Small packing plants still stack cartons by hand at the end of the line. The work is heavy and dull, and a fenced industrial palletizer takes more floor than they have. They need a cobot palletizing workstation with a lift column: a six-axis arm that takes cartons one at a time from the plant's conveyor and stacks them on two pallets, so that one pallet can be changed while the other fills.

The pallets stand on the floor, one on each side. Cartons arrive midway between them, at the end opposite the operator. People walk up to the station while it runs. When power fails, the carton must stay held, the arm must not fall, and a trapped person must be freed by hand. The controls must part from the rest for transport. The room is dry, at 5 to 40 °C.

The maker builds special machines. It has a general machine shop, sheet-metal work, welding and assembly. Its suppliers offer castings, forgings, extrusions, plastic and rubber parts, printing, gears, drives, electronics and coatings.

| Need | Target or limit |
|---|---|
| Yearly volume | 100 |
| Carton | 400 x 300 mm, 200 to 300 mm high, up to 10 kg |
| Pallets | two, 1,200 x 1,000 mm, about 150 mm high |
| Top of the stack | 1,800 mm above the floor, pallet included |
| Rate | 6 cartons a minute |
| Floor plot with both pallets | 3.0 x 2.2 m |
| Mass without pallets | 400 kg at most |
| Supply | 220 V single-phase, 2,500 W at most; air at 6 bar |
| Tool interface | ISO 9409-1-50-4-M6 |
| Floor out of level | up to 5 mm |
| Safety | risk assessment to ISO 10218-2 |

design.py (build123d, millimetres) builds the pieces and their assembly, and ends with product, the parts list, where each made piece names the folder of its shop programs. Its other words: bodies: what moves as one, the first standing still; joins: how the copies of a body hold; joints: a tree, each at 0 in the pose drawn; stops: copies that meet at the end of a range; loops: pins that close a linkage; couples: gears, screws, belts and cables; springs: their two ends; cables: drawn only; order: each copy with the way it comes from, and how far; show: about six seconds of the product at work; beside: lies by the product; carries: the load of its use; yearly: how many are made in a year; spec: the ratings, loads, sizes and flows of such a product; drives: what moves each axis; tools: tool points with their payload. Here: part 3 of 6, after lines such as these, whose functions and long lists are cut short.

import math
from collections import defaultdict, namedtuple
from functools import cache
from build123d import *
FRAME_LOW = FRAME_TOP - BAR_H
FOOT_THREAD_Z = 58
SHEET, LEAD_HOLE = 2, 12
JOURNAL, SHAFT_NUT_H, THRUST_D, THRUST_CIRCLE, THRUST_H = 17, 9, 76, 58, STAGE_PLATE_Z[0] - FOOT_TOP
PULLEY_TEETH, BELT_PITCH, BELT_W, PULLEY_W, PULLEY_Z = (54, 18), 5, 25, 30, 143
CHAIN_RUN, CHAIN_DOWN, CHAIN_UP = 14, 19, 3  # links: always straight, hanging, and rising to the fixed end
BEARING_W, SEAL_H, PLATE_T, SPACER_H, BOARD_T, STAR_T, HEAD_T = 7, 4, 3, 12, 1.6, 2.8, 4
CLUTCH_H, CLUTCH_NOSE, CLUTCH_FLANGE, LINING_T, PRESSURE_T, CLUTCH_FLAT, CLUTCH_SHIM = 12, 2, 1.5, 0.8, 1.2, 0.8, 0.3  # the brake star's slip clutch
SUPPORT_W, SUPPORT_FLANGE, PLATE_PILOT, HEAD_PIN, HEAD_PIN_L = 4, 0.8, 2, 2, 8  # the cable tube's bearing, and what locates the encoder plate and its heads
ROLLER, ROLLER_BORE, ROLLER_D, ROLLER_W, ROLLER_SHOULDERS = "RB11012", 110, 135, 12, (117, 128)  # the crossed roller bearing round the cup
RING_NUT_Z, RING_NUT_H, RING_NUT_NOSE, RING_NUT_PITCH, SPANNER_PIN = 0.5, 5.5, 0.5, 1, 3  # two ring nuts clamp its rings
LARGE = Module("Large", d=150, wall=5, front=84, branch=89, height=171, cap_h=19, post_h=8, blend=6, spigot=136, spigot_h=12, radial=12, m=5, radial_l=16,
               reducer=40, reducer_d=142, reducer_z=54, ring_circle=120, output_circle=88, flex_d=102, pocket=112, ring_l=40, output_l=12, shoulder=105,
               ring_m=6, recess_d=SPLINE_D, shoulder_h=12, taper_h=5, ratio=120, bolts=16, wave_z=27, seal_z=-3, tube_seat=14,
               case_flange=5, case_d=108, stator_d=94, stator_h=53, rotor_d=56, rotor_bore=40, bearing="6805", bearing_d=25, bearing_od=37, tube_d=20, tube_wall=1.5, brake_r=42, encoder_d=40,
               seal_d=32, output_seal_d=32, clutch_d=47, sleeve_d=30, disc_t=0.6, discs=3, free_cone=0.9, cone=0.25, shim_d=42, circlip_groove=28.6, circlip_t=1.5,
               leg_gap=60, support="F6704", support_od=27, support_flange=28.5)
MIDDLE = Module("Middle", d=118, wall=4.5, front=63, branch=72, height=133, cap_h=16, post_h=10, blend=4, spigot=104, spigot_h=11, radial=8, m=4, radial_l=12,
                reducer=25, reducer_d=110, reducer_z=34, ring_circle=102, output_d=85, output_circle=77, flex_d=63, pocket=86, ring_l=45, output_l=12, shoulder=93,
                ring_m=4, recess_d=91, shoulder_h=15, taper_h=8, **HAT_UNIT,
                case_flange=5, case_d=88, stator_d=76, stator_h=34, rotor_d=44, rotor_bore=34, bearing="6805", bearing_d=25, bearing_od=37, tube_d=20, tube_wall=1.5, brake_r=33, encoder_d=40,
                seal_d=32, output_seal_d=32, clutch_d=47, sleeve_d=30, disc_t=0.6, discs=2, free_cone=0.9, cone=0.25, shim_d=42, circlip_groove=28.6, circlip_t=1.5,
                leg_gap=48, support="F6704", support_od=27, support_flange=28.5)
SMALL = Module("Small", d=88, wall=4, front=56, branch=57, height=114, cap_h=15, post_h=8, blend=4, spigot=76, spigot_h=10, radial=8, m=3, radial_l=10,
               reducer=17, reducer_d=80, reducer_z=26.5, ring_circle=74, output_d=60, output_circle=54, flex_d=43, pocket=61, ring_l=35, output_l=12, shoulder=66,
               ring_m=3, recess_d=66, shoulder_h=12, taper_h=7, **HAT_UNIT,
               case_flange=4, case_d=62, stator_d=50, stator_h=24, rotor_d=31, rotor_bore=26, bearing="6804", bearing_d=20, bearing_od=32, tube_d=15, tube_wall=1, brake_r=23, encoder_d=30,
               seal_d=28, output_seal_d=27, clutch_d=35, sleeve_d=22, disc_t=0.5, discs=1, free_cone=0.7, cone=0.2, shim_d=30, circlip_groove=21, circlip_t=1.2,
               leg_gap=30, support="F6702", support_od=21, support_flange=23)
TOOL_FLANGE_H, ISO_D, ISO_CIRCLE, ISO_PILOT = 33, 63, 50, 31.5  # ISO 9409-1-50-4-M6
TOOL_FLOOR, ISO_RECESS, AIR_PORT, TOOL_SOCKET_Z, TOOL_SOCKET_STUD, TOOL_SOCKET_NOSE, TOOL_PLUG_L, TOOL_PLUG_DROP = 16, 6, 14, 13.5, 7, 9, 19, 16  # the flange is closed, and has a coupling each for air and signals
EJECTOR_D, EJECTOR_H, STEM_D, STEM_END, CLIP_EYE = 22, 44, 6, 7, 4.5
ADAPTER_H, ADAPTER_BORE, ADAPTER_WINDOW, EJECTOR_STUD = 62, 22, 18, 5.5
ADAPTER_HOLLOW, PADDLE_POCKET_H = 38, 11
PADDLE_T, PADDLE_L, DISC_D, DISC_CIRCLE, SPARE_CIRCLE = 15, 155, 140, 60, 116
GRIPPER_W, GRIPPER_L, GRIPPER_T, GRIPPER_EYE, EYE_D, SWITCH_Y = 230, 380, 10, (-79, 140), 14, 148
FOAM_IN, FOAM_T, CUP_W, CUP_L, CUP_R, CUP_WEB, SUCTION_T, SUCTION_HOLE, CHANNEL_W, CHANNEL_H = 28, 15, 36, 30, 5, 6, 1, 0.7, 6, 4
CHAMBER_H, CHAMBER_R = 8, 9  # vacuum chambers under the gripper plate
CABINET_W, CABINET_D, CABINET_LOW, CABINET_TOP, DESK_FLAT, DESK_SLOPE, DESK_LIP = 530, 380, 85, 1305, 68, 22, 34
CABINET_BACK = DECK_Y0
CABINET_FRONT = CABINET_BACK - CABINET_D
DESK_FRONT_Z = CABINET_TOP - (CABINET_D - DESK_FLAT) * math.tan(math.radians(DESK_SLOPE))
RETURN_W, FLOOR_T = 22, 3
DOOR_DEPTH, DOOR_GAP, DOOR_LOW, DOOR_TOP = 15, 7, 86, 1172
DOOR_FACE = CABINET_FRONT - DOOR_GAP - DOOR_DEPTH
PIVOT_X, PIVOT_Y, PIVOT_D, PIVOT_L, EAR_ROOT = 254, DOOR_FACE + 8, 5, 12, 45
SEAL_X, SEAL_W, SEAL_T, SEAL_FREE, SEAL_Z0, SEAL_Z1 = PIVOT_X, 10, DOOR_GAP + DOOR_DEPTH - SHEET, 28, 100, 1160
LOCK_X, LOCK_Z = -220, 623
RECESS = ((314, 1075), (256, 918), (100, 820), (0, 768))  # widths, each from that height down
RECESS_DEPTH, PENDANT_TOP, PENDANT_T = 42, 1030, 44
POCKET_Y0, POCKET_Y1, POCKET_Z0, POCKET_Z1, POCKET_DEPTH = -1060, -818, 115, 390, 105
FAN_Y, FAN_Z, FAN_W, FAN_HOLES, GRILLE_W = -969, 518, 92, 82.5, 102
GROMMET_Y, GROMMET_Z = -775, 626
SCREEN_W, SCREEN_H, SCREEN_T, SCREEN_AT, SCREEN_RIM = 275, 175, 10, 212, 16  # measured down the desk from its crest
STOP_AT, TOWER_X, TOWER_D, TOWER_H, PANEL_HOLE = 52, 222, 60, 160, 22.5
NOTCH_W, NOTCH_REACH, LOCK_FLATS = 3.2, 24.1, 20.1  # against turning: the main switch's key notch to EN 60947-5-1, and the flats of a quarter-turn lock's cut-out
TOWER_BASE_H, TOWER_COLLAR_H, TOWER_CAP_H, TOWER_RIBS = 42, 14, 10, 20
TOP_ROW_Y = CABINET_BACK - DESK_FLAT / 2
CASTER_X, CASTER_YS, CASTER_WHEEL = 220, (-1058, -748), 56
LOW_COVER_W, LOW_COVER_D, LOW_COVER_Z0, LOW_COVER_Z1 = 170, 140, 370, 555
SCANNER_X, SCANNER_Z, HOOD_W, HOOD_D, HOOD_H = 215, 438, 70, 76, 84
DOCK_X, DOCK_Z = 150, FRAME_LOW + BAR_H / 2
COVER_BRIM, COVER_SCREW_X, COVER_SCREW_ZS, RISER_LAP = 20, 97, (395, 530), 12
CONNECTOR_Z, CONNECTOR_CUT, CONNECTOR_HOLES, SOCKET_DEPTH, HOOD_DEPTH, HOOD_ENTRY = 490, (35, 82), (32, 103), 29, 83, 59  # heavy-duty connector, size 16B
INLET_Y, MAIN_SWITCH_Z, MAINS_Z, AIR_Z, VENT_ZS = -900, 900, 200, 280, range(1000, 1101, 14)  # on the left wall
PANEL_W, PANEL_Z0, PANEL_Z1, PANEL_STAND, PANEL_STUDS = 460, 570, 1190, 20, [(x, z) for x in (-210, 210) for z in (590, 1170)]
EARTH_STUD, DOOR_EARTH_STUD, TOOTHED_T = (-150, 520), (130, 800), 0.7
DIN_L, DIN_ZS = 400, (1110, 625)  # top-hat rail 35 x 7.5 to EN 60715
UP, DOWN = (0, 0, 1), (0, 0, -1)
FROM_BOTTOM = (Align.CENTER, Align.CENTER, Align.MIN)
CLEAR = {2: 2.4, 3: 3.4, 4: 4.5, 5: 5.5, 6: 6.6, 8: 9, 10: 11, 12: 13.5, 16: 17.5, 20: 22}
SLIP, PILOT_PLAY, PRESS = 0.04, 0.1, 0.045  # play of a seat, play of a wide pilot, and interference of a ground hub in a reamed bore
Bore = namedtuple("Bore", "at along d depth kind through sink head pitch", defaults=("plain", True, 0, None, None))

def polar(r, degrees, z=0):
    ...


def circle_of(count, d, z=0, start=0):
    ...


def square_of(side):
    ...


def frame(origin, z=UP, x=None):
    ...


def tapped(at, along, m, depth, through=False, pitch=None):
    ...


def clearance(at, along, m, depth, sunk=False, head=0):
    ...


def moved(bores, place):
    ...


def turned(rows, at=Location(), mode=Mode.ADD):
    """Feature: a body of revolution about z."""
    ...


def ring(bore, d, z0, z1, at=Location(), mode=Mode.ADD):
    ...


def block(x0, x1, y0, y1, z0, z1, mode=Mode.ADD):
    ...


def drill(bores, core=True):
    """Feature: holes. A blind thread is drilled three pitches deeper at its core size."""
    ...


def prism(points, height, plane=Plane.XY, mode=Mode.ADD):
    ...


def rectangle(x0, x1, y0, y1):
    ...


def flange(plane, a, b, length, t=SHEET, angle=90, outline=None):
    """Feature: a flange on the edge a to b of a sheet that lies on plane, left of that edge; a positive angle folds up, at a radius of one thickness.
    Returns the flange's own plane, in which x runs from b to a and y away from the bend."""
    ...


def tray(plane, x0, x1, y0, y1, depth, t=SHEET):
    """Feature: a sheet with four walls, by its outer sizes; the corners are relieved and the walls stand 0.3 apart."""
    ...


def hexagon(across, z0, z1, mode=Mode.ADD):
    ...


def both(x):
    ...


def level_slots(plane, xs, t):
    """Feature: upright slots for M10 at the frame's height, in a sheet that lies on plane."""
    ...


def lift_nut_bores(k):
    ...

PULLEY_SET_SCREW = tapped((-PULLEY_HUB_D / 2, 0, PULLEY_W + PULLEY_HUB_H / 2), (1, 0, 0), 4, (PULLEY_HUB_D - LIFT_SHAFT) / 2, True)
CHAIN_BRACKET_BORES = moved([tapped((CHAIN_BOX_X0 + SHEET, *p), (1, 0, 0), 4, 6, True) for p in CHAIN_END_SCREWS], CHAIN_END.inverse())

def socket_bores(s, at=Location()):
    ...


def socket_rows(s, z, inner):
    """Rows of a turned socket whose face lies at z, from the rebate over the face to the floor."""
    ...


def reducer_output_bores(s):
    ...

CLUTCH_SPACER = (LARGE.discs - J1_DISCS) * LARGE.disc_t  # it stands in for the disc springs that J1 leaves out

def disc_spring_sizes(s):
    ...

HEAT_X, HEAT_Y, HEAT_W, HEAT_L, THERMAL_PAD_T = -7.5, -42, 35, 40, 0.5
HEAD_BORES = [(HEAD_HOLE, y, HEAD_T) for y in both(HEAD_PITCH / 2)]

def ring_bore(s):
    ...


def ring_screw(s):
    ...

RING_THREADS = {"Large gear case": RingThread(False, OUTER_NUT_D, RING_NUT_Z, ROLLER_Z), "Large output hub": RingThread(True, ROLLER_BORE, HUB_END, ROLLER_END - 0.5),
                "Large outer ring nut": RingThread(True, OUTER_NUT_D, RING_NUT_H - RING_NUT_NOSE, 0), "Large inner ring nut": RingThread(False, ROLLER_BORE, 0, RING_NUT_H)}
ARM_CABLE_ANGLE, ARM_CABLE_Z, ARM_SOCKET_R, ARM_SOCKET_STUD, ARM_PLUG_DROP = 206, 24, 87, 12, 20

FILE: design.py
# ================================================================ tool; z = 0 on the flange's face
TOOL_FLANGE_PROFILE = [(ISO_PILOT, 0, 0.5), (ISO_D, 0, 0.5), (ISO_D, ISO_RECESS), (SMALL.branch_d, ISO_RECESS, 1.5), (SMALL.branch_d, TOOL_FLANGE_H - SMALL.rebate_h), *socket_rows(SMALL, TOOL_FLANGE_H, SMALL.spigot - 6),
                       (SMALL.spigot - 6, TOOL_FLOOR), (AIR_PORT - 1, TOOL_FLOOR), (AIR_PORT - 1, ISO_RECESS), (ISO_PILOT, ISO_RECESS)]
ISO_SCREWS, ISO_PIN = circle_of(4, ISO_CIRCLE, start=45), polar(ISO_CIRCLE / 2, 0)
TOOL_SPOT = tapped((-SMALL.branch_d / 2, 0, TOOL_SOCKET_Z), (1, 0, 0), 8, 12, True, 1)._replace(head=(12, 1))
TOOL_SOCKET = frame((TOOL_SPOT.at[0] + TOOL_SPOT.head[1], 0, TOOL_SOCKET_Z), (-1, 0, 0), DOWN)
LEAD_WELL = Bore((-26, 0, TOOL_FLOOR), DOWN, 12, 7, through=False)  # the leads' way down to the socket's back


def tool_flange_bores():
    return [*(tapped(p, UP, 6, TOOL_FLOOR, True) for p in ISO_SCREWS), Bore(ISO_PIN, UP, 6, 8, "ream", False), tapped((0, 0, ISO_RECESS), UP, AIR_PORT, TOOL_FLOOR - ISO_RECESS, True, 1), TOOL_SPOT, LEAD_WELL,
            *socket_bores(SMALL, Pos(0, 0, TOOL_FLANGE_H))]


@cache
def make_air_coupling():
    """The arm's 4 mm tube is pushed in from above; below, an O-ring seals on the ejector's stem."""
    with BuildPart() as coupling:
        hexagon(17, 1, ISO_RECESS)
        ring(0, AIR_PORT, ISO_RECESS, TOOL_FLOOR)
        turned([(0, 1), (STEM_D + 1.5, 1), (STEM_D + 0.3, 1.6), (STEM_D + 0.3, STEM_END + 1), (2.5, STEM_END + 1), (2.5, STEM_END + 2), (4, STEM_END + 2), (4, TOOL_FLOOR), (0, TOOL_FLOOR)], mode=Mode.SUBTRACT)
    return coupling.part


@cache
def make_tool_plug():
    """Angled M8 plug with its coupling ring; its x points down along the adapter."""
    with BuildPart() as plug:
        turned([(8, 3), (10, 3, 0.3), (10, 12, 0.3), (9, 12), (9, TOOL_PLUG_L + 5, 1.5), (0, TOOL_PLUG_L + 5), (0, TOOL_SOCKET_NOSE), (8, TOOL_SOCKET_NOSE)])
        ring(0, 7, 0, TOOL_PLUG_DROP, frame((0, 0, TOOL_PLUG_L), (1, 0, 0)))
    return plug.part


@cache
def make_cable_clip():
    """Its ribbed stem is drawn plain; its eye runs along x"""
    with BuildPart() as clip:
        turned([(0, -8), (CLEAR[6] + 0.1, -8, 1), (CLEAR[6] + 0.1, 0), (10, 0), (10, 1.5), (0, 1.5)])
        block(*both(2.5), *both(3), 1.5, CLIP_EYE + 3)
        drill([Bore((2.5, 0, CLIP_EYE), (-1, 0, 0), 3.6, 5)])
    return clip.part


@cache
def make_tool_flange():
    with BuildPart() as part:
        turned(TOOL_FLANGE_PROFILE)
        drill(tool_flange_bores())
    return part.part


ADAPTER_PROFILE = [(ADAPTER_HOLLOW, -ADAPTER_H, 0.5), (ISO_D, -ADAPTER_H, 0.5), (ISO_D, 0, 0.5), (ISO_PILOT - SLIP, 0), (ISO_PILOT - SLIP, 4, 0.5), (ADAPTER_BORE, 4, 0.5), (ADAPTER_BORE, -3), (ADAPTER_HOLLOW, -3)]
PADDLE_PINS = circle_of(2, ISO_CIRCLE, start=90)


def adapter_bores():
    return [*(clearance(p, DOWN, 6, ADAPTER_H) for p in ISO_SCREWS), Bore(ISO_PIN, DOWN, 6.1, 9, through=False), *(Bore((x, y, -ADAPTER_H), UP, 6.1, 8, through=False) for x, y, _ in PADDLE_PINS),
            *(Bore(p, (-p[0], -p[1], 0), ADAPTER_WINDOW, ISO_D / 2 - 5) for p in circle_of(4, ISO_D, -ADAPTER_H / 2))]


@cache
def make_tool_adapter():
    with BuildPart() as adapter:
        turned(ADAPTER_PROFILE)
        drill(adapter_bores())
    return adapter.part


DISC_SCREWS, SPARE_HOLES = circle_of(4, DISC_CIRCLE, start=45), circle_of(8, SPARE_CIRCLE, start=22.5)
GROOVE_X, GROOVE_W, GROOVE_H = -52, 8, 5  # the vacuum's way under the paddle
# Pockets under the paddle's disc and neck: x, y, width and length
PADDLE_POCKETS = [*((-PADDLE_L, y, 24, 32) for y in both(36)), (-PADDLE_L - 36, 0, 32, 24), *((-PADDLE_L / 2 + 17, y, 56, 19) for y in both(18))]


def paddle_bores():
    disc = lambda p: (p[0] - PADDLE_L, p[1], PADDLE_T)
    return [*(clearance(p, UP, 6, PADDLE_T, head=6.5) for p in ISO_SCREWS), *(clearance(disc(p), DOWN, 8, PADDLE_T, head=8.5) for p in DISC_SCREWS),
            *(clearance(disc(p), DOWN, 6, PADDLE_T) for p in SPARE_HOLES), tapped(disc((0, 0)), DOWN, 10, PADDLE_T, True), tapped((0, 0, PADDLE_T), DOWN, 10, 7, pitch=1),
            Bore((ISO_D / 2, 0, PADDLE_T / 2), (-1, 0, 0), 8.5, ISO_D / 2 - GROOVE_X + 4, through=False), tapped((ISO_D / 2, 0, PADDLE_T / 2), (-1, 0, 0), 10, 13),
            *(Bore((x, y, PADDLE_T), DOWN, 6, 7, "ream", False) for x, y, _ in PADDLE_PINS)]


def paddle_outline():
    with BuildSketch() as outline:
        with Locations((-PADDLE_L, 0)):
            Circle(DISC_D / 2)
        with Locations((-PADDLE_L / 2, 0)):
            SlotCenterToCenter(PADDLE_L, ISO_D)
        fillet([v for v in outline.vertices() if -PADDLE_L < v.X < -ISO_D and abs(v.Y) > 1], 25)
    return outline.sketch


@cache
def make_paddle():
    with BuildPart() as paddle:
        extrude(paddle_outline(), PADDLE_T)
        with BuildSketch():
            with Locations(((GROOVE_X - PADDLE_L) / 2, 0)):
                SlotCenterToCenter(PADDLE_L + GROOVE_X, GROOVE_W)
        extrude(amount=GROOVE_H, mode=Mode.SUBTRACT)
        with BuildSketch():
            for x, y, width, length in PADDLE_POCKETS:
                with Locations((x, y)):
                    RectangleRounded(width, length, 6)
        extrude(amount=PADDLE_POCKET_H, mode=Mode.SUBTRACT)
        drill(paddle_bores())
        turned([(0, 0), (8.5, 0), (0, 2.55)], frame((GROOVE_X - 4, 0, PADDLE_T / 2), (-1, 0, 0)), Mode.SUBTRACT)  # the drill's point
    return paddle.part


CHAMBERS = [*((x, y, 44, 146) for x in both(28) for y in both(109)), (81, 0, 52, 364), (-81, -28, 52, 308)]  # x, y, width and length
CHANNELS = [((-60, 0), (60, 0)), *(((-12, y), (60, y)) for y in both(SWITCH_Y))]  # from the middle hole to every chamber and the switch
# 27 cups of 286 cm2 in all, each under a chamber and behind a restrictor, so that an open one leaks 3 l/min; a 300 x 200 carton covers them all.
# On leaky board the ejector keeps 0.17 bar in them, which holds 490 N. At a friction of 0.5 the 10 kg ask 180 N in the usual swing and 240 N in the fastest, and 50 to 80 N more against peeling
CUPS = [(x, y) for x, y, _ in (at.position for at in GridLocations(CUP_W + CUP_WEB, CUP_L + CUP_WEB, 4, 8)) if any(abs(x - cx) < w / 2 and abs(y - cy) < length / 2 - 1 for cx, cy, w, length in CHAMBERS)]


def gripper_bores():
    top = lambda p: (p[0], p[1], GRIPPER_T)
    return [*(tapped(top(p), DOWN, 8, GRIPPER_T, True) for p in DISC_SCREWS), Bore(top((0, 0)), DOWN, 10, GRIPPER_T), Bore(top(GRIPPER_EYE), DOWN, EYE_D, GRIPPER_T), tapped(top((0, SWITCH_Y)), DOWN, 5, GRIPPER_T - CHANNEL_H, True)]


def gripper_outline():
    with BuildSketch() as outline:
        RectangleRounded(GRIPPER_W, GRIPPER_L, 3)
    return outline.sketch


@cache
def make_gripper_plate():
    with BuildPart() as plate:
        extrude(gripper_outline(), GRIPPER_T)
        with BuildSketch():
            for x, y, width, length in CHAMBERS:
                with Locations((x, y)):
                    RectangleRounded(width, length, CHAMBER_R)
        extrude(amount=CHAMBER_H, mode=Mode.SUBTRACT)
        with BuildSketch():
            for a, b in CHANNELS:
                SlotCenterPoint((Vector(a) + Vector(b)) / 2, b, CHANNEL_W)
        extrude(amount=CHANNEL_H, mode=Mode.SUBTRACT)
        drill(gripper_bores())
    return plate.part


RESTRICTORS = [Bore((*p, 0), UP, SUCTION_HOLE, SUCTION_T) for p in CUPS]


@cache
def make_suction_sheet():
    """It closes the chambers and backs the foam."""
    with BuildPart() as sheet:
        extrude(gripper_outline(), SUCTION_T)
        drill([Bore((*GRIPPER_EYE, 0), UP, EYE_D, SUCTION_T), *RESTRICTORS])
    return sheet.part


@cache
def make_foam_pad():
    with BuildPart() as pad:
        with BuildSketch():
            RectangleRounded(GRIPPER_W - 2 * FOAM_IN, GRIPPER_L - 2 * FOAM_IN, 8)
            with Locations(CUPS):
                RectangleRounded(CUP_W, CUP_L, CUP_R, mode=Mode.SUBTRACT)
        extrude(amount=FOAM_T)
    return pad.part


@cache
def make_ejector():
    """In-line ejector: air through the stem at the top, suction at the foot, exhaust toward the adapter's windows."""
    neck, top = EJECTOR_H + 8, ADAPTER_H + STEM_END
    with BuildPart() as ejector:
        turned([(6, -EJECTOR_STUD), (10, -EJECTOR_STUD, 0.5), (10, 0), (EJECTOR_D, 0), (EJECTOR_D, EJECTOR_H, 2), (11, EJECTOR_H), (11, neck), (STEM_D, neck), (STEM_D, top, 0.6), (4, top), (4, 36), (6, 36)])
        drill([Bore((EJECTOR_D / 2, 0, ADAPTER_H / 2), (-1, 0, 0), 8, EJECTOR_D)])
    return ejector.part


@cache
def make_vacuum_switch():
    with BuildPart() as switch:
        Box(30, 30, 25, align=FROM_BOTTOM)
        fillet(switch.edges().filter_by(Axis.Z), 3)
        ring(0, 5, -6, 0)
    return switch.part


# ================================================================ cabinet; its pieces are drawn where they stand
HALF = CABINET_W / 2
CREST = Vector(0, CABINET_BACK - DESK_FLAT, CABINET_TOP)
DESK = Plane(origin=CREST, x_dir=(1, 0, 0), z_dir=Vector(UP).rotate(Axis.X, DESK_SLOPE))  # its y runs up the slope
BACK_WALL = Plane(origin=(0, CABINET_BACK, 0), x_dir=(1, 0, 0), z_dir=(0, -1, 0))
RETURN_TOP = DESK_FRONT_Z - DESK_LIP - 1
SCANNER_SCREWS = both(18)
FAN_SCREWS = [(FAN_Y + y, FAN_Z + z) for y, z in square_of(FAN_HOLES)]
REGULATOR_SCREWS = [(INLET_Y + 80 + y, AIR_Z) for y in both(15)]
COVER_SCREWS = [(x, z) for x in both(COVER_SCREW_X) for z in COVER_SCREW_ZS]
CONNECTOR_SCREWS = [(x, CONNECTOR_Z + z) for x in both(CONNECTOR_HOLES[0] / 2) for z in both(CONNECTOR_HOLES[1] / 2)]
CLINCH_HOLE = 5.4


def shell_holes():
    back = lambda x, z, d: Bore((x, CABINET_BACK, z), (0, -1, 0), d, SHEET)
    side = lambda e, y, z, d: Bore((e * HALF, y, z), (-e, 0, 0), d, SHEET)
    return [*(back(x, z, 6) for x, z in (*PANEL_STUDS, EARTH_STUD)), *(back(x, z, CLINCH_HOLE) for x, z in (*COVER_SCREWS, *CONNECTOR_SCREWS)),
            *(back(x + e, SCANNER_Z, CLEAR[4]) for x in both(SCANNER_X) for e in SCANNER_SCREWS), *(back(x, SCANNER_Z - 18, 10) for x in both(SCANNER_X)),
            side(1, FAN_Y, FAN_Z, FAN_W - 6), *(side(1, *p, CLEAR[4]) for p in FAN_SCREWS), side(1, GROMMET_Y, GROMMET_Z, 20),
            side(-1, INLET_Y, MAIN_SWITCH_Z, PANEL_HOLE), side(-1, INLET_Y, MAINS_Z, 16.5), side(-1, INLET_Y, AIR_Z, 16.5), *(side(-1, *p, CLEAR[4]) for p in REGULATOR_SCREWS)]


@cache
def make_cabinet_shell():
    """Back and both sides, with a return flange for the door."""
    t, edge, depth = SHEET, HALF - 2 * SHEET, CABINET_D - 4 * SHEET
    height, slope = CABINET_TOP - CABINET_LOW, math.tan(math.radians(DESK_SLOPE))
    side = [(0, 0), (0, depth), (height - (depth + 2 * t - DESK_FLAT) * slope, depth), (height, DESK_FLAT - 2 * t), (height, 0)]
    low = RETURN_TOP - CABINET_LOW
    with BuildPart() as shell:
        prism(rectangle(-edge, edge, CABINET_LOW, CABINET_TOP), t, BACK_WALL)
        left = flange(BACK_WALL, (-edge, CABINET_TOP), (-edge, CABINET_LOW), depth, outline=side)
        right = flange(BACK_WALL, (edge, CABINET_LOW), (edge, CABINET_TOP), depth, outline=[(height - u, v) for u, v in side])
        flange(left, (low, depth), (0, depth), RETURN_W - 2 * t)
        flange(right, (height, depth), (height - low, depth), RETURN_W - 2 * t)
        block(HALF - t, HALF, POCKET_Y0, POCKET_Y1, POCKET_Z0, POCKET_Z1, Mode.SUBTRACT)
        with BuildSketch(Plane.YZ.offset(-HALF)):
            with Locations([(INLET_Y, z) for z in VENT_ZS]):
                SlotOverall(160, 6)
        extrude(amount=t, mode=Mode.SUBTRACT)
        level_slots(BACK_WALL, both(DOCK_X), t)
        prism(rectangle(*both(CONNECTOR_CUT[0] / 2), *(CONNECTOR_Z + z for z in both(CONNECTOR_CUT[1] / 2))), t, BACK_WALL, Mode.SUBTRACT)
        block(-HALF, t - HALF, *(INLET_Y + y for y in both(NOTCH_W / 2)), MAIN_SWITCH_Z, MAIN_SWITCH_Z + NOTCH_REACH - PANEL_HOLE / 2, Mode.SUBTRACT)
        drill(shell_holes())
    return shell.part


SCREEN_SCREWS = [(x, y - SCREEN_AT) for x in both(SCREEN_W / 2 - 7) for y in both(SCREEN_H / 2 - 7)]
DESK_UNDER = Plane(origin=CREST, x_dir=(-1, 0, 0), z_dir=-DESK.z_dir)


@cache
def make_desk():
    t, half = SHEET, HALF - SHEET
    crest, nose = (2 * t * math.tan(math.radians(a / 2)) for a in (DESK_SLOPE, 90 - DESK_SLOPE))
    run = (CABINET_D - DESK_FLAT) / math.cos(math.radians(DESK_SLOPE))
    with BuildPart() as desk:
        prism(rectangle(-half, half, nose - run, -crest), t, DESK_UNDER)
        flat = DESK_FLAT - crest - t
        flange(DESK_UNDER, (half, -crest), (-half, -crest), flat, angle=DESK_SLOPE, outline=cut_rear(2 * half, flat))
        flange(DESK_UNDER, (-half, nose - run), (half, nose - run), DESK_LIP - nose, angle=90 - DESK_SLOPE)
        prism(rectangle(*both(SCREEN_W / 2 - SCREEN_RIM), *(y - SCREEN_AT for y in both(SCREEN_H / 2 - SCREEN_RIM))), t, DESK_UNDER, Mode.SUBTRACT)
        drill(moved([Bore((0, -STOP_AT, 0), DOWN, PANEL_HOLE, t), *(clearance((*p, 0), DOWN, 4, t) for p in SCREEN_SCREWS)], Location(DESK)))
        drill([Bore((x, TOP_ROW_Y, CABINET_TOP), DOWN, PANEL_HOLE, t) for x in (-TOWER_X, 0, TOWER_X)])
    return desk.part


def cut_rear(width, length):
    """A flange whose far corners clear the shell's bends."""
    return [(0, 0), (width, 0), (width, length - SHEET), (width - SHEET, length), (SHEET, length), (0, length - SHEET)]


FLOOR_LOW = CABINET_LOW - FLOOR_T
PIVOT_BORE = Bore((PIVOT_X, PIVOT_Y, FLOOR_T), DOWN, PIVOT_D, FLOOR_T, "ream")


def pivot_ear(y1):
    return [(PIVOT_X - EAR_ROOT, y1), (PIVOT_X - 9, PIVOT_Y - 4), (PIVOT_X - 5, PIVOT_Y - 8), (PIVOT_X + 5, PIVOT_Y - 8), (PIVOT_X + 9, PIVOT_Y - 4), (PIVOT_X + 9, y1)]


@cache
def make_cabinet_floor():
    with BuildPart() as floor:
        prism([(-HALF, CABINET_BACK), (-HALF, CABINET_FRONT), *pivot_ear(CABINET_FRONT), (HALF, CABINET_FRONT), (HALF, CABINET_BACK)], FLOOR_T)
        drill([PIVOT_BORE, *(clearance((x, y, FLOOR_T), DOWN, 12, FLOOR_T) for x in both(CASTER_X) for y in CASTER_YS)])
    return floor.part


@cache
def make_pivot_ear():
    with BuildPart() as ear:
        prism(pivot_ear(CABINET_FRONT), FLOOR_T)
        drill([PIVOT_BORE])
    return ear.part


POCKET_BACK = Plane(origin=(HALF - SHEET - POCKET_DEPTH, 0, 0), x_dir=(0, 1, 0), z_dir=(1, 0, 0))


@cache
def make_side_pocket():
    with BuildPart() as pocket:
        tray(POCKET_BACK, POCKET_Y0 - SHEET, POCKET_Y1 + SHEET, POCKET_Z0 - SHEET, POCKET_Z1 + SHEET, POCKET_DEPTH)
    return pocket.part


LOW_COVER_FACE = Plane(origin=(0, CABINET_BACK + LOW_COVER_D, 0), x_dir=(1, 0, 0), z_dir=(0, -1, 0))


@cache
def make_low_cover():
    """A hood that is screwed over the connector by two brims; the riser enters from below."""
    t, high = SHEET, LOW_COVER_D - 4 * SHEET
    corners = rectangle(*both(LOW_COVER_W / 2 - 2 * t), LOW_COVER_Z0, LOW_COVER_Z1 - 2 * t)
    with BuildPart() as cover:
        prism(corners, t, LOW_COVER_FACE)
        flange(LOW_COVER_FACE, corners[2], corners[3], high + 2 * t)
        for a, b in ((corners[1], corners[2]), (corners[3], corners[0])):
            wall = flange(LOW_COVER_FACE, a, b, high)
            flange(wall, (math.dist(a, b), high), (0, high), COVER_BRIM - t, angle=-90)
        drill([clearance((x, CABINET_BACK + t, z), (0, -1, 0), 4, t) for x, z in COVER_SCREWS])
    return cover.part


CONNECTOR_W, CONNECTOR_L, CONNECTOR_FLANGE, INSERT_BACK, ENTRY_L = 43, 93, 4, 8, 22


@cache
def make_cabinet_socket():
    """Bulkhead housing with its insert; z points away from the cabinet's back, y up. Its lever is left out"""
    with BuildPart() as socket:
        block(*both(CONNECTOR_W / 2), *both(CONNECTOR_HOLES[1] / 2 + 5), 0, CONNECTOR_FLANGE)
        block(*both(CONNECTOR_W / 2), *both(CONNECTOR_L / 2), 0, SOCKET_DEPTH)
        block(*both(CONNECTOR_CUT[0] / 2 - 0.5), *both(CONNECTOR_CUT[1] / 2 - 0.5), -INSERT_BACK, 0)
        drill([clearance((x, z - CONNECTOR_Z, CONNECTOR_FLANGE), DOWN, 4, CONNECTOR_FLANGE) for x, z in CONNECTOR_SCREWS])
    return socket.part


@cache
def make_cabinet_plug():
    """Hood with a gland that points down the riser."""
    with BuildPart() as plug:
        block(*both(CONNECTOR_W / 2), *both(CONNECTOR_L / 2), SOCKET_DEPTH, SOCKET_DEPTH + HOOD_DEPTH)
        fillet(plug.edges().filter_by(Axis.Z), 4)
        ring(0, 36, 0, ENTRY_L, frame((0, -CONNECTOR_L / 2, SOCKET_DEPTH + HOOD_ENTRY), (0, -1, 0)))
    return plug.part


@cache
def make_clinch_nut():
    with BuildPart() as nut:
        turned([(4, -0.9), (CLINCH_HOLE, -0.9), (CLINCH_HOLE, 0), (7.9, 0), (7.9, 2), (4, 2)])
    return nut.part


@cache
def make_scanner_hood():
    """Its z points away from the cabinet's back, its y up."""
    half, edge = HOOD_W / 2, HOOD_H / 2 - 2 * SHEET
    with BuildPart() as hood:
        prism(rectangle(-half, half, -edge, edge), SHEET)
        flange(Plane.XY, (half, edge), (-half, edge), HOOD_D - 2 * SHEET)
        flange(Plane.XY, (-half, -edge), (half, -edge), HOOD_D - 2 * SHEET)
        drill([*(clearance((x, 0, SHEET), DOWN, 4, SHEET) for x in SCANNER_SCREWS), Bore((0, -18, SHEET), DOWN, 10, SHEET)])
    return hood.part


SCANNER_BORES = [tapped((x, 0, 0), UP, 4, 8) for x in SCANNER_SCREWS]


@cache
def make_scanner():
    with BuildPart() as scanner:
        block(-30, 30, -36, 10, 0, 70)
        fillet(scanner.edges().filter_by(Axis.Y).group_by(Axis.Z)[-1], 12)
        drill(SCANNER_BORES, core=False)
    return scanner.part


@cache
def make_scanner_window():
    with BuildPart() as window:
        turned([(0, 0), (54, 0), (60, 24), (0, 24)], frame((0, 10, 41), (0, 1, 0)))
    return window.part


DOOR_PLANE = Plane(origin=(0, DOOR_FACE, 0), x_dir=(-1, 0, 0), z_dir=(0, 1, 0))
DOOR_PIVOTS = [Bore((PIVOT_X, PIVOT_Y, z), along, PIVOT_D + 0.2, SHEET) for z, along in ((DOOR_LOW, UP), (DOOR_TOP, DOWN))]


def flatted(d, flats):
    """Sketch: a circle with four flats."""
    with BuildSketch() as section:
        Circle(d / 2)
        Rectangle(flats, flats, mode=Mode.INTERSECT)
    return section.sketch


LOCK_AT = frame((LOCK_X, DOOR_FACE, LOCK_Z), (0, -1, 0), (1, 0, 0))


@cache
def make_door():
    steps = [(w / 2, z) for (w, top), (_, low) in zip(RECESS, RECESS[1:]) for z in (top, low)]
    with BuildPart() as door:
        tray(DOOR_PLANE, -HALF, HALF, DOOR_LOW, DOOR_TOP, DOOR_DEPTH)
        prism([*steps, *((-x, z) for x, z in steps[::-1])], SHEET, DOOR_PLANE, Mode.SUBTRACT)
        extrude(LOCK_AT * flatted(PANEL_HOLE, LOCK_FLATS), -SHEET, mode=Mode.SUBTRACT)
        drill(DOOR_PIVOTS)
    return door.part


RECESS_BACK = Plane(origin=(0, DOOR_FACE + SHEET + RECESS_DEPTH, 0), x_dir=(1, 0, 0), z_dir=(0, -1, 0))
PENDANT_PEGS = [(x, PENDANT_TOP - 70) for x in both(90)]
PEG_D, PEG_NECK, PEG_DROP, KEYHOLE_D = 8, 4, 10, 13  # the pegs' coned heads find the keyholes from 4 aside
TAB_W, TAB_H = 92, 16
PENDANT_KNOBS = ((-27, 28, 14), (29, 10, 2))  # stop button and power button: x, diameter and height
PENDANT_WAY_Z = RECESS[-1][1] + 18


@cache
def make_pendant_recess():
    with BuildPart() as recess:
        tray(RECESS_BACK, *both(RECESS[0][0] / 2 + SHEET), RECESS[-1][1] - SHEET, RECESS[0][1] + SHEET, RECESS_DEPTH)
        drill(moved([*(Bore((*p, 0), UP, PEG_D, SHEET) for p in PENDANT_PEGS), Bore((*DOOR_EARTH_STUD, 0), UP, 6, SHEET), Bore((0, PENDANT_WAY_Z, 0), UP, LEAD_HOLE, SHEET)], Location(RECESS_BACK)))
    return recess.part


def pendant_body():
    return rectangle(*both(RECESS[1][0] / 2 - 2), RECESS[2][1] + 2, PENDANT_TOP - 52)


@cache
def make_pendant():
    """Teach pendant; it hangs by two keyholes. Drawn on the recess's floor."""
    with BuildPart() as pendant:
        prism(pendant_body(), PENDANT_T)
        fillet(pendant.edges().filter_by(Axis.Z).group_by(Axis.Y)[0], 8)
        block(*both(TAB_W / 2), RECESS[2][1] + 2 - TAB_H, RECESS[2][1] + 2, 0, PENDANT_T)
        fillet(pendant.edges().filter_by(Axis.Z).group_by(Axis.Y)[0], 8)
        drill([Bore((x, y - PEG_DROP, 0), UP, KEYHOLE_D, 6, through=False) for x, y in PENDANT_PEGS])
        for width, z0, z1 in ((PEG_NECK + 0.1, 0, 2.5), (PEG_D, 2.5, 6)):
            with BuildSketch(Plane.XY.offset(z0)):
                with Locations([(x, y - PEG_DROP / 2) for x, y in PENDANT_PEGS]):
                    SlotCenterToCenter(PEG_DROP, width, rotation=90)
            extrude(amount=z1 - z0, mode=Mode.SUBTRACT)
    return pendant.part


@cache
def make_pendant_peg():
    with BuildPart() as peg:
        turned([(0, 0), (PEG_D, 0), (PEG_D, SHEET), (PEG_NECK, SHEET), (PEG_NECK, SHEET + 3), (PEG_D - 0.5, SHEET + 3), (PEG_D - 0.5, SHEET + 3.6), (3.5, SHEET + 5.6), (0, SHEET + 5.6)])
    return peg.part


@cache
def make_door_seal():
    """A hollow sponge strip up both sides and along the top, drawn solid, as the shut door squeezes it"""
    inner, top = SEAL_X - SEAL_W, SEAL_Z1 - SEAL_W
    with BuildPart() as seal:
        prism([(-SEAL_X, SEAL_Z0), (-inner, SEAL_Z0), (-inner, top), (inner, top), (inner, SEAL_Z0), (SEAL_X, SEAL_Z0), (SEAL_X, SEAL_Z1), (-SEAL_X, SEAL_Z1)], SEAL_T, DOOR_PLANE.offset(SHEET))
    return seal.part


@cache
def make_pendant_bumper():
    half, low = RECESS[0][0] / 2 - 10, RECESS[1][1] + 2
    with BuildPart() as bumper:
        with BuildSketch() as outline:
            with BuildLine():
                Polyline((-half, PENDANT_TOP - 22), (-half, low), (half, low), (half, PENDANT_TOP - 22))
                ThreePointArc((half, PENDANT_TOP - 22), (0, PENDANT_TOP), (-half, PENDANT_TOP - 22))
            make_face()
            fillet(outline.vertices(), 16)
            Polygon(*pendant_body(), align=None, mode=Mode.SUBTRACT)
        extrude(amount=PENDANT_T)
        for x, d, height in PENDANT_KNOBS:
            turned([(0, 0), (d, 0), (d, height, d / 10), (0, height)], Pos(x, PENDANT_TOP - 27, PENDANT_T))
    return bumper.part


@cache
def make_lock():
    """Quarter-turn lock with a long escutcheon; z points out of the door."""
    with BuildPart() as lock:
        with BuildSketch():
            RectangleRounded(26, 72, 5)
        extrude(amount=4)
        extrude(flatted(22, LOCK_FLATS - 0.3), -16)
        ring(0, 10.1, -16, 4, mode=Mode.SUBTRACT)
    return lock.part


TONGUE_Z, TONGUE_T, LOCK_SQUARE = DOOR_FACE - CABINET_FRONT - SHEET, 3, 7
LOCK_SCREW = tapped((0, 0, TONGUE_Z - TONGUE_T + 0.2), UP, 5, 12)


@cache
def make_lock_knob():
    with BuildPart() as knob:
        ring(0, 10, TONGUE_Z, 4)
        block(-4, 4, -22, 22, 4, 9)
        block(*both(LOCK_SQUARE / 2), *both(LOCK_SQUARE / 2), LOCK_SCREW.at[2], TONGUE_Z)
        drill([LOCK_SCREW], core=False)
    return knob.part


@cache
def make_lock_tongue():
    with BuildPart() as tongue:
        block(-HALF - LOCK_X + 10, 9, -9, 9, TONGUE_Z - TONGUE_T, TONGUE_Z)
        chamfer(tongue.edges().filter_by(Axis.X).group_by(Axis.Z)[-1], 2.5)  # ramps that draw the door onto its seal
        block(*both(LOCK_SQUARE / 2), *both(LOCK_SQUARE / 2), TONGUE_Z - TONGUE_T, TONGUE_Z, Mode.SUBTRACT)
    return tongue.part


SCREEN_BORES = [tapped((x, y + SCREEN_AT, 0), UP, 4, 7) for x, y in SCREEN_SCREWS]


@cache
def make_touchscreen():
    with BuildPart() as screen:
        with BuildSketch():
            RectangleRounded(SCREEN_W, SCREEN_H, 3)
        extrude(amount=SCREEN_T)
        block(*both(SCREEN_W / 2 - SCREEN_RIM - 1), *both(SCREEN_H / 2 - SCREEN_RIM - 1), -36, 0)
        drill(SCREEN_BORES, core=False)
    return screen.part


@cache
def make_stop_guard():
    with BuildPart() as guard:
        turned([(PANEL_HOLE, 0), (62, 0), (78, 26), (78, 50), (72, 50), (72, 27), (58, 3), (PANEL_HOLE, 3)])
        for plane in (Plane.YZ, Plane.XZ):
            with BuildSketch(plane):
                with Locations((0, 52)):
                    Circle(19)
            extrude(amount=50, both=True, mode=Mode.SUBTRACT)
    return guard.part


@cache
def make_button(d, height, collar):
    """Mushroom button or dome over its collar, on a 22 mm barrel."""
    with BuildPart() as button:
        turned([(0, -45), (20, -45), (20, -14), (22, -14), (22, 0), (collar, 0), (collar, height - 16), (collar - 4, height - 16), (collar - 4, height - 14), (d, height - 14), (d, height), (0, height)])
        fillet(button.edges().group_by(Axis.Z)[-1], 7)
    return button.part

@cache
def make_tower_lens():
    height = TOWER_H - TOWER_BASE_H - TOWER_CAP_H
    with BuildPart() as lens:
        ring(0, TOWER_D - 4, 0, height)
        with PolarLocations(TOWER_D / 2 - 3, TOWER_RIBS):
            Cylinder(2.5, height, align=FROM_BOTTOM)
    return lens.part


@cache
def make_grommet(hole, wall, bore):
    with BuildPart() as grommet:
        turned([(bore, -wall - 2), (hole - 1, -wall - 2), (hole + 1.5, -wall), (hole, -wall), (hole, 0), (hole + 6, 0), (hole + 4, 2), (bore, 2)])
    return grommet.part


@cache
def make_main_switch():
    with BuildPart() as switch:
        Box(64, 64, 8, align=FROM_BOTTOM)
        ring(0, 44, 8, 14)
        block(-6, 6, -24, 24, 14, 30)
        ring(0, 22, -50, 0)
        block(*both(NOTCH_W / 2 - 0.1), PANEL_HOLE / 2 - NOTCH_REACH + 0.3, 0, 0.2 - SHEET, 0)  # the lug in the panel's notch
    return switch.part


FAN_BORES = [tapped((*p, 0), DOWN, 4, 12) for p in square_of(FAN_HOLES)]


@cache
def make_fan():
    with BuildPart() as fan:
        with BuildSketch():
            RectangleRounded(FAN_W, FAN_W, 4)
            Circle(FAN_W / 2 - 2, mode=Mode.SUBTRACT)
            Circle(18)
            with PolarLocations(FAN_W / 4 + 6, 7):
                Rectangle(FAN_W / 2 - 14, 3)
        extrude(amount=-25)
        drill(FAN_BORES, core=False)
    return fan.part


@cache
def make_fan_grille():
    with BuildPart() as grille:
        with BuildSketch():
            RectangleRounded(GRILLE_W, GRILLE_W, 4)
            for r in (14, 23, 32, 41):
                web = math.degrees(4.5 / r)
                with PolarLocations(0, 4, 45):
                    SlotArc(Edge.make_circle(r, start_angle=web, end_angle=90 - web), 5.5, mode=Mode.SUBTRACT)
        extrude(amount=SHEET)
        drill([clearance((*p, SHEET), DOWN, 4, SHEET) for p in square_of(FAN_HOLES)])
    return grille.part


CASTER_TRAIL, CASTER_STEM, CASTER_NOSE = 22, 17, 26


@cache
def make_caster_fork():
    """Swivel caster with an M12 stem, a deep hood and a brake pedal, standing on z = 0."""
    axle = CASTER_WHEEL / 2
    with BuildPart() as fork:
        ring(0, 52, FLOOR_LOW - 16, FLOOR_LOW)
        ring(0, 12, FLOOR_LOW, FLOOR_LOW + CASTER_STEM)
        for x in (-17, 14):
            prism([(-20, FLOOR_LOW - 12), (-CASTER_TRAIL - 11, axle + 2), (-CASTER_TRAIL - 6, axle - 9), (14, axle - 9), (CASTER_NOSE, axle + 4), (CASTER_NOSE, FLOOR_LOW - 12)], 3, Plane.YZ.offset(x))
        block(-14, 14, CASTER_NOSE - 3, CASTER_NOSE, axle + 4, FLOOR_LOW - 12)
        prism([(-20, FLOOR_LOW - 13), (-44, FLOOR_LOW - 15), (-56, FLOOR_LOW - 24), (-54, FLOOR_LOW - 26), (-43, FLOOR_LOW - 18), (-20, FLOOR_LOW - 16)], 24, Plane.YZ.offset(-12))  # pedal
        ring(0, 8, -20, 20, frame((0, -CASTER_TRAIL, axle), (1, 0, 0)))
    return fork.part


@cache
def make_caster_wheel():
    with BuildPart() as wheel:
        turned([(8.1, -13.9), (20, -13.9), (20, -12), (CASTER_WHEEL, -12, 3), (CASTER_WHEEL, 12, 3), (20, 12), (20, 13.9), (8.1, 13.9)], frame((0, -CASTER_TRAIL, CASTER_WHEEL / 2), (1, 0, 0)))
    return wheel.part


# Units on the back panel: x, z, width, height, depth, grams and what is bought
Unit = namedtuple("Unit", "x z w h d grams bought")
PANEL_UNITS = {
    "Robot controller": Unit(-90, 920, 260, 200, 110, 4200, "six-axis cobot controller with safety board, 24 V 60 W"),
    "Drive supply": Unit(150, 860, 127, 295, 60, 2300, "power supply 230 V to 48 V 42 A 2000 W"),  # cooled by its own fans
    "Lift drive": Unit(-130, 745, 150, 97, 53, 580, "servo drive 48 V, 20 A, 50 A peak, with brake output"),
    "Air valve": Unit(5, 745, 60, 40, 35, 160, "3/2 solenoid valve 24 V 2 W, normally open, G1/8"),
}
RAIL_UNITS = {
    "Breaker": Unit(-165, DIN_ZS[0], 36, 85, 70, 230, "circuit breaker 2-pole C16 230 V, DIN rail"),
    "Control supply": Unit(-105, DIN_ZS[0], 63, 125, 114, 1000, "power supply 230 V to 24 V 10 A 240 W, DIN rail"),
    "Safety relay": Unit(-45, DIN_ZS[0], 23, 100, 114, 190, "two-channel safety relay 24 V with feedback circuit and contacts delayed by 1 s, DIN rail"),
    "Contactor": Unit(-8, DIN_ZS[0], 45, 85, 95, 480, "contactor 48 V 50 A with mirror contact to EN 60947-4-1, coil 24 V, DIN rail"),
    "Inrush limiter": Unit(101, DIN_ZS[0], 36, 90, 70, 150, "inrush current limiter 48 V 50 A: 4.7 ohm, bridged by its relay once the load is charged, DIN rail"),
    "Network switch": Unit(137, DIN_ZS[0], 30, 110, 80, 260, "five-port network switch 24 V, DIN rail"),
    "DC breaker": Unit(163, DIN_ZS[0], 18, 85, 70, 120, "circuit breaker 1-pole C20 60 V DC, DIN rail"),
    "Terminal strip": Unit(-55, DIN_ZS[1], 230, 55, 45, 450, "terminal strip of 38 with earth terminals and 4 A fuse terminals, DIN rail"),
    "Brake chopper": Unit(130, DIN_ZS[1], 70, 80, 90, 600, "brake chopper for 48 V, sets in at 54 V, with 100 W resistor, DIN rail"),
}
TWINS = ("Contactor", "DC breaker")  # two of each, side by side
REGULATOR = Unit(0, 0, 50, 150, 55, 380, "air filter-regulator G1/4, 10 bar")
DIN_SCREWS = both(DIN_L / 2 - 12)


def twin(u):
    return u._replace(x=u.x + u.w + 5)


def unit_bores(u):
    return [tapped((x, y, 0), UP, 4, 8) for x, y in (((-15, 0), (15, 0)) if u.w < 100 else [(x, y) for x in both(u.w / 2 - 15) for y in both(u.h / 2 - 15)])]


@cache
def make_unit(u, on_rail=False):
    """A boxed unit with a terminal ledge along its top and bottom; z points away from its back."""
    with BuildPart() as unit:
        block(*both(u.w / 2), *both(u.h / 2), 0, 0.65 * u.d)
        block(*both(u.w / 2), *both(u.h / 2 - 14), 0, u.d)
        if on_rail:
            block(*both(u.w / 2), -17, 17, 0, 2, Mode.SUBTRACT)
            block(*both(u.w / 2), -17.5, 17.5, 2, 3, Mode.SUBTRACT)
        else:
            drill(unit_bores(u), core=False)
    return unit.part


@cache
def make_din_rail():
    half = [(13.5, 0), (13.5, 6.5), (17.5, 6.5), (17.5, 7.5), (12.5, 7.5), (12.5, 1)]
    with BuildPart() as rail:
        prism([*half, *((-y, z) for y, z in half[::-1])], DIN_L, Plane.YZ.offset(-DIN_L / 2))
        drill([clearance((x, 0, 1), DOWN, 4, 1) for x in DIN_SCREWS])
    return rail.part


def back_panel_bores():
    return [tapped((x, z, 0), DOWN, 4, SHEET, True) for x in DIN_SCREWS for z in DIN_ZS]


@cache
def make_back_panel():
    """Its z points into the cabinet, its y up."""
    with BuildPart() as panel:
        block(*both(PANEL_W / 2), PANEL_Z0, PANEL_Z1, -SHEET, 0)
        drill([*back_panel_bores(), *(clearance((*p, 0), DOWN, 6, SHEET) for p in PANEL_STUDS), *(clearance((u.x + b.at[0], u.z + b.at[1], 0), DOWN, 4, SHEET) for u in PANEL_UNITS.values() for b in unit_bores(u))])
    return panel.part


# ================================================================ pieces: what each is made of, or what is bought
S235, DC01, AL, CAST = "mild steel S235", "steel DC01", "aluminium 6061-T6", "aluminium A356"
DECK_GREY, CABINET_GREY, ARM_GREY, CAP_BLUE = "#4b4f58 paint", "#8b8e91 paint", "#8f908e paint", "#7ba0b8 paint"
ANODISED_GREY = "#9c9ea1 anodised aluminium"
PIECES = {}


def made(name, material, finish, **words):
    PIECES[name] = {"folder": name.lower().replace(" ", "_"), "material": material, "finish": finish, **words}


def bought(name, what, finish, material, grams, bores=(), studs=(), **words):
    """studs: male threads as (diameter, pitch, from z, to z)."""
    threads = [{"male": False, "d": b.d, "pitch": b.pitch, "from": list(b.at), "to": list(Vector(b.at) + Vector(b.along).normalized() * b.depth)} for b in bores if b.kind == "tap"]
    threads += [{"male": True, "d": d, "pitch": pitch, "from": [0, 0, z0], "to": [0, 0, z1]} for d, pitch, z0, z1 in studs]
    PIECES[name] = {"bought": what, "finish": finish, "material": material, "grams": grams, **({"threads": threads} if threads else {}), **words}


for name in ("Deck", "Rail", "Stop bar", "Cabinet tie", "Motor tie", "Column tie", "Slim duct", "Column foot"):
    made(name, S235, DECK_GREY)
for name in ("Anchor bracket", "Riser"):
    made(name, S235, CABINET_GREY)
for name in ("Deck duct", "Belt guard", "Sensor bracket"):
    made(name, DC01, DECK_GREY)
for name in ("Motor box", "Chain box", "Chain box wall", "Cabinet shell", "Cabinet floor", "Pivot ear", "Low cover", "Scanner hood", "Door", "Fan grille"):
    made(name, DC01, CABINET_GREY)
made("Desk", DC01, "#d9dadc paint")
made("Side pocket", DC01, "#69738a paint")
made("Pendant recess", DC01, "#26272b paint")
made("Back panel", "galvanised steel DX51D", "zinc steel")
SECTIONS, STAGES = ("Outer section", "Second section", "Third section", "Inner section"), ("First", "Second", "Third")
for name in SECTIONS:
    made(name, "aluminium 6063-T6", ANODISED_GREY)
for name in ("Sensor post", "Arm foot", "Shoulder end ring", "Elbow end ring", "Forearm end ring", "Upper arm tube", "Forearm tube", "Tool flange", "Tool adapter"):
    made(name, AL, ANODISED_GREY)
for name in ("First stage plate", "Second stage plate", "Third stage plate", "Second nut riser", "Third nut riser", "Thrust housing"):
    made(name, AL, "aluminium")
made("Top plate", AL, "#3c3d42 paint")
made("Paddle", AL, "#3c3d42 paint")
made("Gripper plate", AL, "#6c6c69 anodised aluminium")
made("Guide pad", "acetal (POM)", "black plastic")
SET_PADS = ("Outer", "Second", "Third")
for name in SET_PADS:
    made(f"{name} set pad", "acetal (POM)", "black plastic")
    made(f"{name} pad backing", "stainless steel 304", "stainless steel")
made("Elbow", CAST, ARM_GREY)
made("Suction sheet", "aluminium 5052-H32", "#6c6c69 anodised aluminium")
made("Pad shim", "stainless steel 304", "stainless steel")
made("Foam pad", "foam", "black foam")
made("Brake spring", "spring steel", "steel")

REDUCER_NM = {LARGE: (586, 802), MIDDLE: (140, 204), SMALL: (51, 70)}  # average, and in starts and stops
JOINT_PARTS = {  # motor, its stator's and rotor's grams, and the reducer's ring, output and wave generator
    LARGE: ("frameless servo motor 94 x 53, 48 V, 4.2 Nm, 30 A peak", 1180, 375, 790, 140, 770),
    MIDDLE: ("frameless servo motor 76 x 34, 48 V, 2.0 Nm, 19 A peak", 480, 120, 660, 490, 160),
    SMALL: ("frameless servo motor 50 x 24, 48 V, 0.54 Nm, 7 A peak", 105, 25, 300, 210, 60),
}
for s, (motor, stator, rotor, fixed, output, wave) in JOINT_PARTS.items():
    made(f"{s.name} housing", CAST, ARM_GREY)
    made(f"{s.name} cap", "PA12", CAP_BLUE)
    for part in ("motor case", "end shield", "output flange"):
        made(f"{s.name} {part}", AL, "aluminium")
    made(f"{s.name} rotor shaft", "alloy steel 42CrMo4", "steel")
    made(f"{s.name} cable tube", "stainless steel 304", "stainless steel")
    made(f"{s.name} brake star", "wear steel 450 HB", "steel")
    made(f"{s.name} encoder plate", "aluminium 5052-H32", "aluminium")
    made(f"{s.name} driver board", "FR4", "green plastic")
    made(f"{s.name} wear ring", "acetal (POM)", "black plastic")
    made(f"{s.name} flat ring", "rubber NBR", "#7c7d7c rubber")
    made(f"{s.name} clutch hub", "steel C45", "steel")
    made(f"{s.name} cap gasket", "foam", "black foam")
    form = "cup component set" if s is LARGE else "with crossed roller output bearing and its O-rings"
    reducer = f"strain wave reducer size {s.reducer}, long high-torque type, {s.ratio}:1, {REDUCER_NM[s][0]} Nm average, {REDUCER_NM[s][1]} Nm peak, hollow, {form}"
    bought(f"{s.name} reducer ring", reducer, "steel", "bearing steel 100Cr6", fixed)
    bought(f"{s.name} reducer output", reducer, "steel", "bearing steel 100Cr6", output, () if s is LARGE else reducer_output_bores(s))
    bought(f"{s.name} wave generator", reducer, "steel", "bearing steel 100Cr6", wave)
    bought(f"{s.name} stator", motor, "copper", "electrical steel M270-35A", stator)
    bought(f"{s.name} rotor", motor, "blackened steel", "steel C45", rotor)
for name, t in RING_THREADS.items():
    stock = (AL, "aluminium") if name == "Large gear case" else ("steel C45", "steel")
    made(name, *stock, threads=[{"male": t.male, "d": t.d, "pitch": RING_NUT_PITCH, "from": [0, 0, t.mouth], "to": [0, 0, t.end]}])
made("Large clamp ring", "steel C45", "steel")
made("Heat block", AL, "aluminium")
bought("Clutch spacer", f"shim ring DIN 988 {LARGE.sleeve_d} x {LARGE.shim_d} x {CLUTCH_SPACER:.1f}", "steel", "spring steel", 6.4)
bought("Thermal pad", f"insulating thermal pad {THERMAL_PAD_T} thick, glass-reinforced silicone, 3 W/mK, one side adhesive", "#7c7d7c rubber", "silicone", 2)
for side, grams in (("inner", 170), ("outer", 230)):
    bought(f"Bearing {ROLLER} {side} ring", f"crossed roller bearing {ROLLER} UU, {ROLLER_BORE} x {ROLLER_D} x {ROLLER_W}, sealed and preloaded", "steel", "bearing steel 100Cr6", grams)
for s in (LARGE, SMALL):  # the middle module shares these with the large one
    made(f"{s.name} bearing cover", "stainless steel 304", "stainless steel")
    for side, grams in zip(("inner", "outer"), (1.1, 2.6) if s is SMALL else (2, 4.2)):
        bought(f"Bearing {s.support} {side} ring", f"flanged ball bearing {s.support}-ZZ, {s.tube_d} x {s.support_od} x {SUPPORT_W}", "steel", "bearing steel 100Cr6", grams)
    bought(f"{s.name} wave washer", f"wave washer for bearing {s.bearing}, 1.5 free", "blackened steel", "spring steel", 1)
    made(f"{s.name} pressure plate", "stainless steel 304", "stainless steel")
    bought(f"{s.name} clutch lining", f"friction washer {s.clutch_d} x {s.sleeve_d} x {LINING_T}, dry", "#5a3a1e plastic", "phenolic laminate", 1)
    bought(f"{s.name} disc spring", "bearing preload disc spring {} x {} x {}, {:.1f} high free".format(*disc_spring_sizes(s), s.disc_t, s.disc_t + s.free_cone), "blackened steel", "spring steel", 2 if s is SMALL else 4.5)
    bought(f"{s.name} clutch shim", f"shim ring DIN 988 {s.sleeve_d} x {s.shim_d} x {CLUTCH_SHIM}", "steel", "spring steel", 0.8 if s is SMALL else 1.6)
    bought(f"{s.name} circlip", f"circlip DIN 471 {s.sleeve_d} x {s.circlip_t}", "blackened steel", "spring steel", 1.5 if s is SMALL else 3.3, flexible=True)
    bought(f"{s.name} shaft seal", f"radial shaft seal {s.bearing_d} x {s.seal_d} x {SEAL_H}, NBR", "black rubber", "rubber NBR", 1.3)
    bought(f"{s.name} output seal", f"radial shaft seal {s.hub} x {s.output_seal_d} x {SEAL_H}, NBR", "black rubber", "rubber NBR", 1.3)
    bought(f"{s.name} rotor encoder ring", f"incremental magnetic encoder ring {s.encoder_d} x {s.hub}, radial", "blackened steel", "stainless steel 430", 8 if s is SMALL else 15)
    bought(f"{s.name} output encoder ring", f"absolute magnetic encoder ring {s.encoder_d} x {ring_bore(s)}, radial, 19 bit, with hub", "blackened steel", "aluminium 6061-T6", 9 if s is SMALL else 15, [ring_screw(s)])
for size in ("6203", "6804", "6805"):
    for side in ("inner", "outer"):
        PIECES[f"Bearing {size} {side} ring"] = {"bought": f"BEARING {size}"}
bought("Rotor read head", "incremental encoder read head 3.3 V, with M2 inserts", "black plastic", "PBT-GF30", 2, [tapped(p, DOWN, 2, HEAD_T) for p in HEAD_BORES])
bought("Output read head", "absolute encoder read head 3.3 V, SSI", "black plastic", "PBT-GF30", 2)
SOLENOID = "tubular pull solenoid 13 x 25, 60 ohm: 48 V pulsed for 50 ms, 1 W holding; 2 N at a stroke of 4, with hardened pin"
bought("Brake solenoid", SOLENOID, "zinc steel", S235, 19, studs=[(10, 1, 0, PLATE_T)])
bought("Brake pin", SOLENOID, "steel", "bearing steel 100Cr6", 5)

TELESCOPE = "three-stage telescopic lead screw Tr22, Tr34, Tr48 x 6 P3, stroke 900, with safety nuts and grease nipples, 10 % duty"
for k, stage in enumerate(STAGES):
    bought(f"{stage} spindle", TELESCOPE, "steel", "steel C45", (1250, 1100, 1600)[k], studs=[(JOURNAL, 1, PULLEY_Z - 11, PULLEY_Z + 1)] * (k == 0))
    bought(f"{stage} lift nut", TELESCOPE, "bronze", "phosphor bronze", (480, 600, 760)[k], lift_nut_bores(k))
LIFT_MOTOR = "NEMA 34 brushless servo motor 48 V 750 W, 4.5 Nm at 1600 rpm, 11 Nm peak, with encoder and 24 V brake"
bought("Lift motor", LIFT_MOTOR, "black paint", "aluminium A380", 5100)
bought("Lift motor shaft", LIFT_MOTOR, "steel", "steel C45", 290)
bought("Spindle pulley", "timing pulley HTD 5M, 54 teeth, for a belt of 25, bore 17 with keyway", "aluminium", AL, 430)
bought("Motor pulley", "timing pulley HTD 5M, 18 teeth, for a belt of 25, with hub, bore 14 with keyway", "steel", "steel C45", 130, [PULLEY_SET_SCREW])
bought("Belt", "timing belt HTD 500-5M-25", "black rubber", "rubber CR", 47)
bought("Spindle nut", "self-locking slotted shaft nut M17 x 1", "zinc steel", "steel C45", 24, [tapped((0, 0, 0), UP, JOURNAL, SHAFT_NUT_H, pitch=1)])
bought("Key", "parallel key DIN 6885 B 5 x 5 x 16", "steel", "steel C45", 3)
END_SWITCHES = {"End switch": "closed", "Top end switch": "open"}  # the lower opens when metal comes, the upper when it leaves: a broken lead reads as an end
for name, normally in END_SWITCHES.items():
    bought(name, f"inductive proximity switch M8 for all metals, range 3, 24 V, normally {normally}", "chrome", "stainless steel 303", 12, studs=[(8, 1, -7, 23)])
CHAIN, CHAIN_GREY, CHAIN_FIXING = "energy chain 40 x 22 inside, pitch 28, bends both ways", "#3a3a3c plastic", "plug-on end bracket for energy chain 40 x 22"
bought("Chain run", f"{CHAIN}: {CHAIN_RUN} links with end bracket", CHAIN_GREY, "PA6-GF30", 160)
bought("Chain link", f"{CHAIN}: one link", CHAIN_GREY, "PA6-GF30", 12)
bought("Chain end", CHAIN_FIXING, CHAIN_GREY, "PA6-GF30", 8)
bought("Chain bracket", CHAIN_FIXING, CHAIN_GREY, "PA6-GF30", 10, CHAIN_BRACKET_BORES)
bought("Levelling foot", "levelling foot M16 x 100, base 60, with hand wheel", "zinc steel", S235, 620, studs=[(16, 2, FOOT_THREAD_Z, FRAME_LOW + 30)])
bought("Floor anchor", "sleeve anchor M16, its head; the shank is set in the floor", "blackened steel", S235, 220)
bought("Photo sensor", "photoelectric sensor M18, 24 V", "#274a8c plastic", "PBT-GF30", 30, studs=[(18, 1, -24, 6)])
bought("Pallet", "wooden pallet 1200 x 1000", "pine", "pine", 22000, prop=True)
ARM_CONNECTOR = "hybrid circular connector, M20 x 1.5 socket and angled plug: two contacts of 30 A, two for signals, one 4 mm air coupling"
bought("Arm socket", ARM_CONNECTOR, "chrome", "zinc", 45, studs=[(20, 1.5, -ARM_SOCKET_STUD, 0)])
bought("Arm plug", ARM_CONNECTOR, "chrome", "zinc", 110)
CONNECTOR = "heavy-duty connector size 16B with locking lever and side entry; modules: five contacts of 40 A, 25 for signals, one 4 mm air coupling"
bought("Cabinet socket", CONNECTOR, "#8b8e91 paint", "aluminium A380", 240)
bought("Cabinet plug", CONNECTOR, "#8b8e91 paint", "aluminium A380", 420)
bought("Ejector", "two-stage in-line vacuum ejector with filter, M10 x 1 with seal, 6 mm stem: 53 l/min at 3.2 bar, sucks 82 l/min free and 45 at 0.24 bar, to 0.75 bar", "black plastic", "PA6", 30, studs=[(10, 1, -EJECTOR_STUD, 0)])
bought("Air coupling", "bulkhead air coupling M14 x 1 with seal: push-in for a 4 mm tube, O-ring socket for a 6 mm stem", "chrome", "brass C360", 18, studs=[(AIR_PORT, 1, ISO_RECESS, TOOL_FLOOR)])
TOOL_CONNECTOR = "circular connector M8, three poles, IP67: panel socket M8 x 1 and angled plug"
bought("Tool socket", TOOL_CONNECTOR, "chrome", "brass C360", 5, studs=[(8, 1, -TOOL_SOCKET_STUD, 0), (8, 1, 2, TOOL_SOCKET_NOSE)])
bought("Tool plug", TOOL_CONNECTOR, "black plastic", "TPU", 3, [tapped((0, 0, 3), UP, 8, TOOL_SOCKET_NOSE - 3, pitch=1)])
bought("Cable clip", "push-in cable clip for a hole of 6.6 and a cable of 3.5", "black plastic", "PA6", 0.6)
bought("Vacuum switch", "vacuum switch with gauge and 1 to 5 V output, 12 to 24 V, 40 mA, M5", "black plastic", "ABS", 40, studs=[(5, 0.8, -6, 0)])
SCANNER, PENDANT, LOCK, TOWER, CASTER = "area scanner 24 V 3 W", "teach pendant 10 inch, 24 V", "quarter-turn cabinet lock", "signal tower 60 mm, green LED 24 V 2 W", "swivel caster 56 mm with brake, M12 stem, 60 kg"
bought("Scanner", SCANNER, "#9a9a98 plastic", "PC", 200, SCANNER_BORES)
bought("Scanner window", SCANNER, "#8e2030 plastic", "PC", 30)
bought("Pendant", PENDANT, "#e8e7e1 plastic", "PC-ABS", 1300)
bought("Pendant bumper", PENDANT, "#a9d2ec plastic", "PC-ABS", 200)
bought("Lock", LOCK, "black paint", "zinc", 80, studs=[(22, 1.5, -16, 0)])
bought("Lock knob", LOCK, "black paint", "zinc", 25, [LOCK_SCREW])
bought("Door seal", f"self-adhesive hollow sponge rubber strip {SEAL_W} x {SEAL_FREE} free", "black foam", "foam", 90)
bought("Pivot pin", "half-length grooved pin 5 x 12 to ISO 8745", "zinc steel", "free-cutting steel 11SMnPb30", 1.8)
bought("Pendant peg", "self-clinching keyhole standoff 8, coned head", "stainless steel", "stainless steel 303", 1.8)
bought("Lock tongue", "cam tongue 35 long with ramps and square hole, for a quarter-turn lock", "zinc steel", DC01, 18)
bought("Tower base", TOWER, "aluminium", AL, 90, studs=[(22, 1.5, -16, 0)])
bought("Tower lens", TOWER, "#6fd67c plastic", "PC", 70)
bought("Tower cap", TOWER, "#3a3b40 plastic", "PC", 20)
bought("Caster fork", CASTER, "zinc steel", DC01, 320, studs=[(12, 1.75, FLOOR_LOW, FLOOR_LOW + CASTER_STEM)])
bought("Caster wheel", CASTER, "#9b9b98 plastic", "PA6", 60)
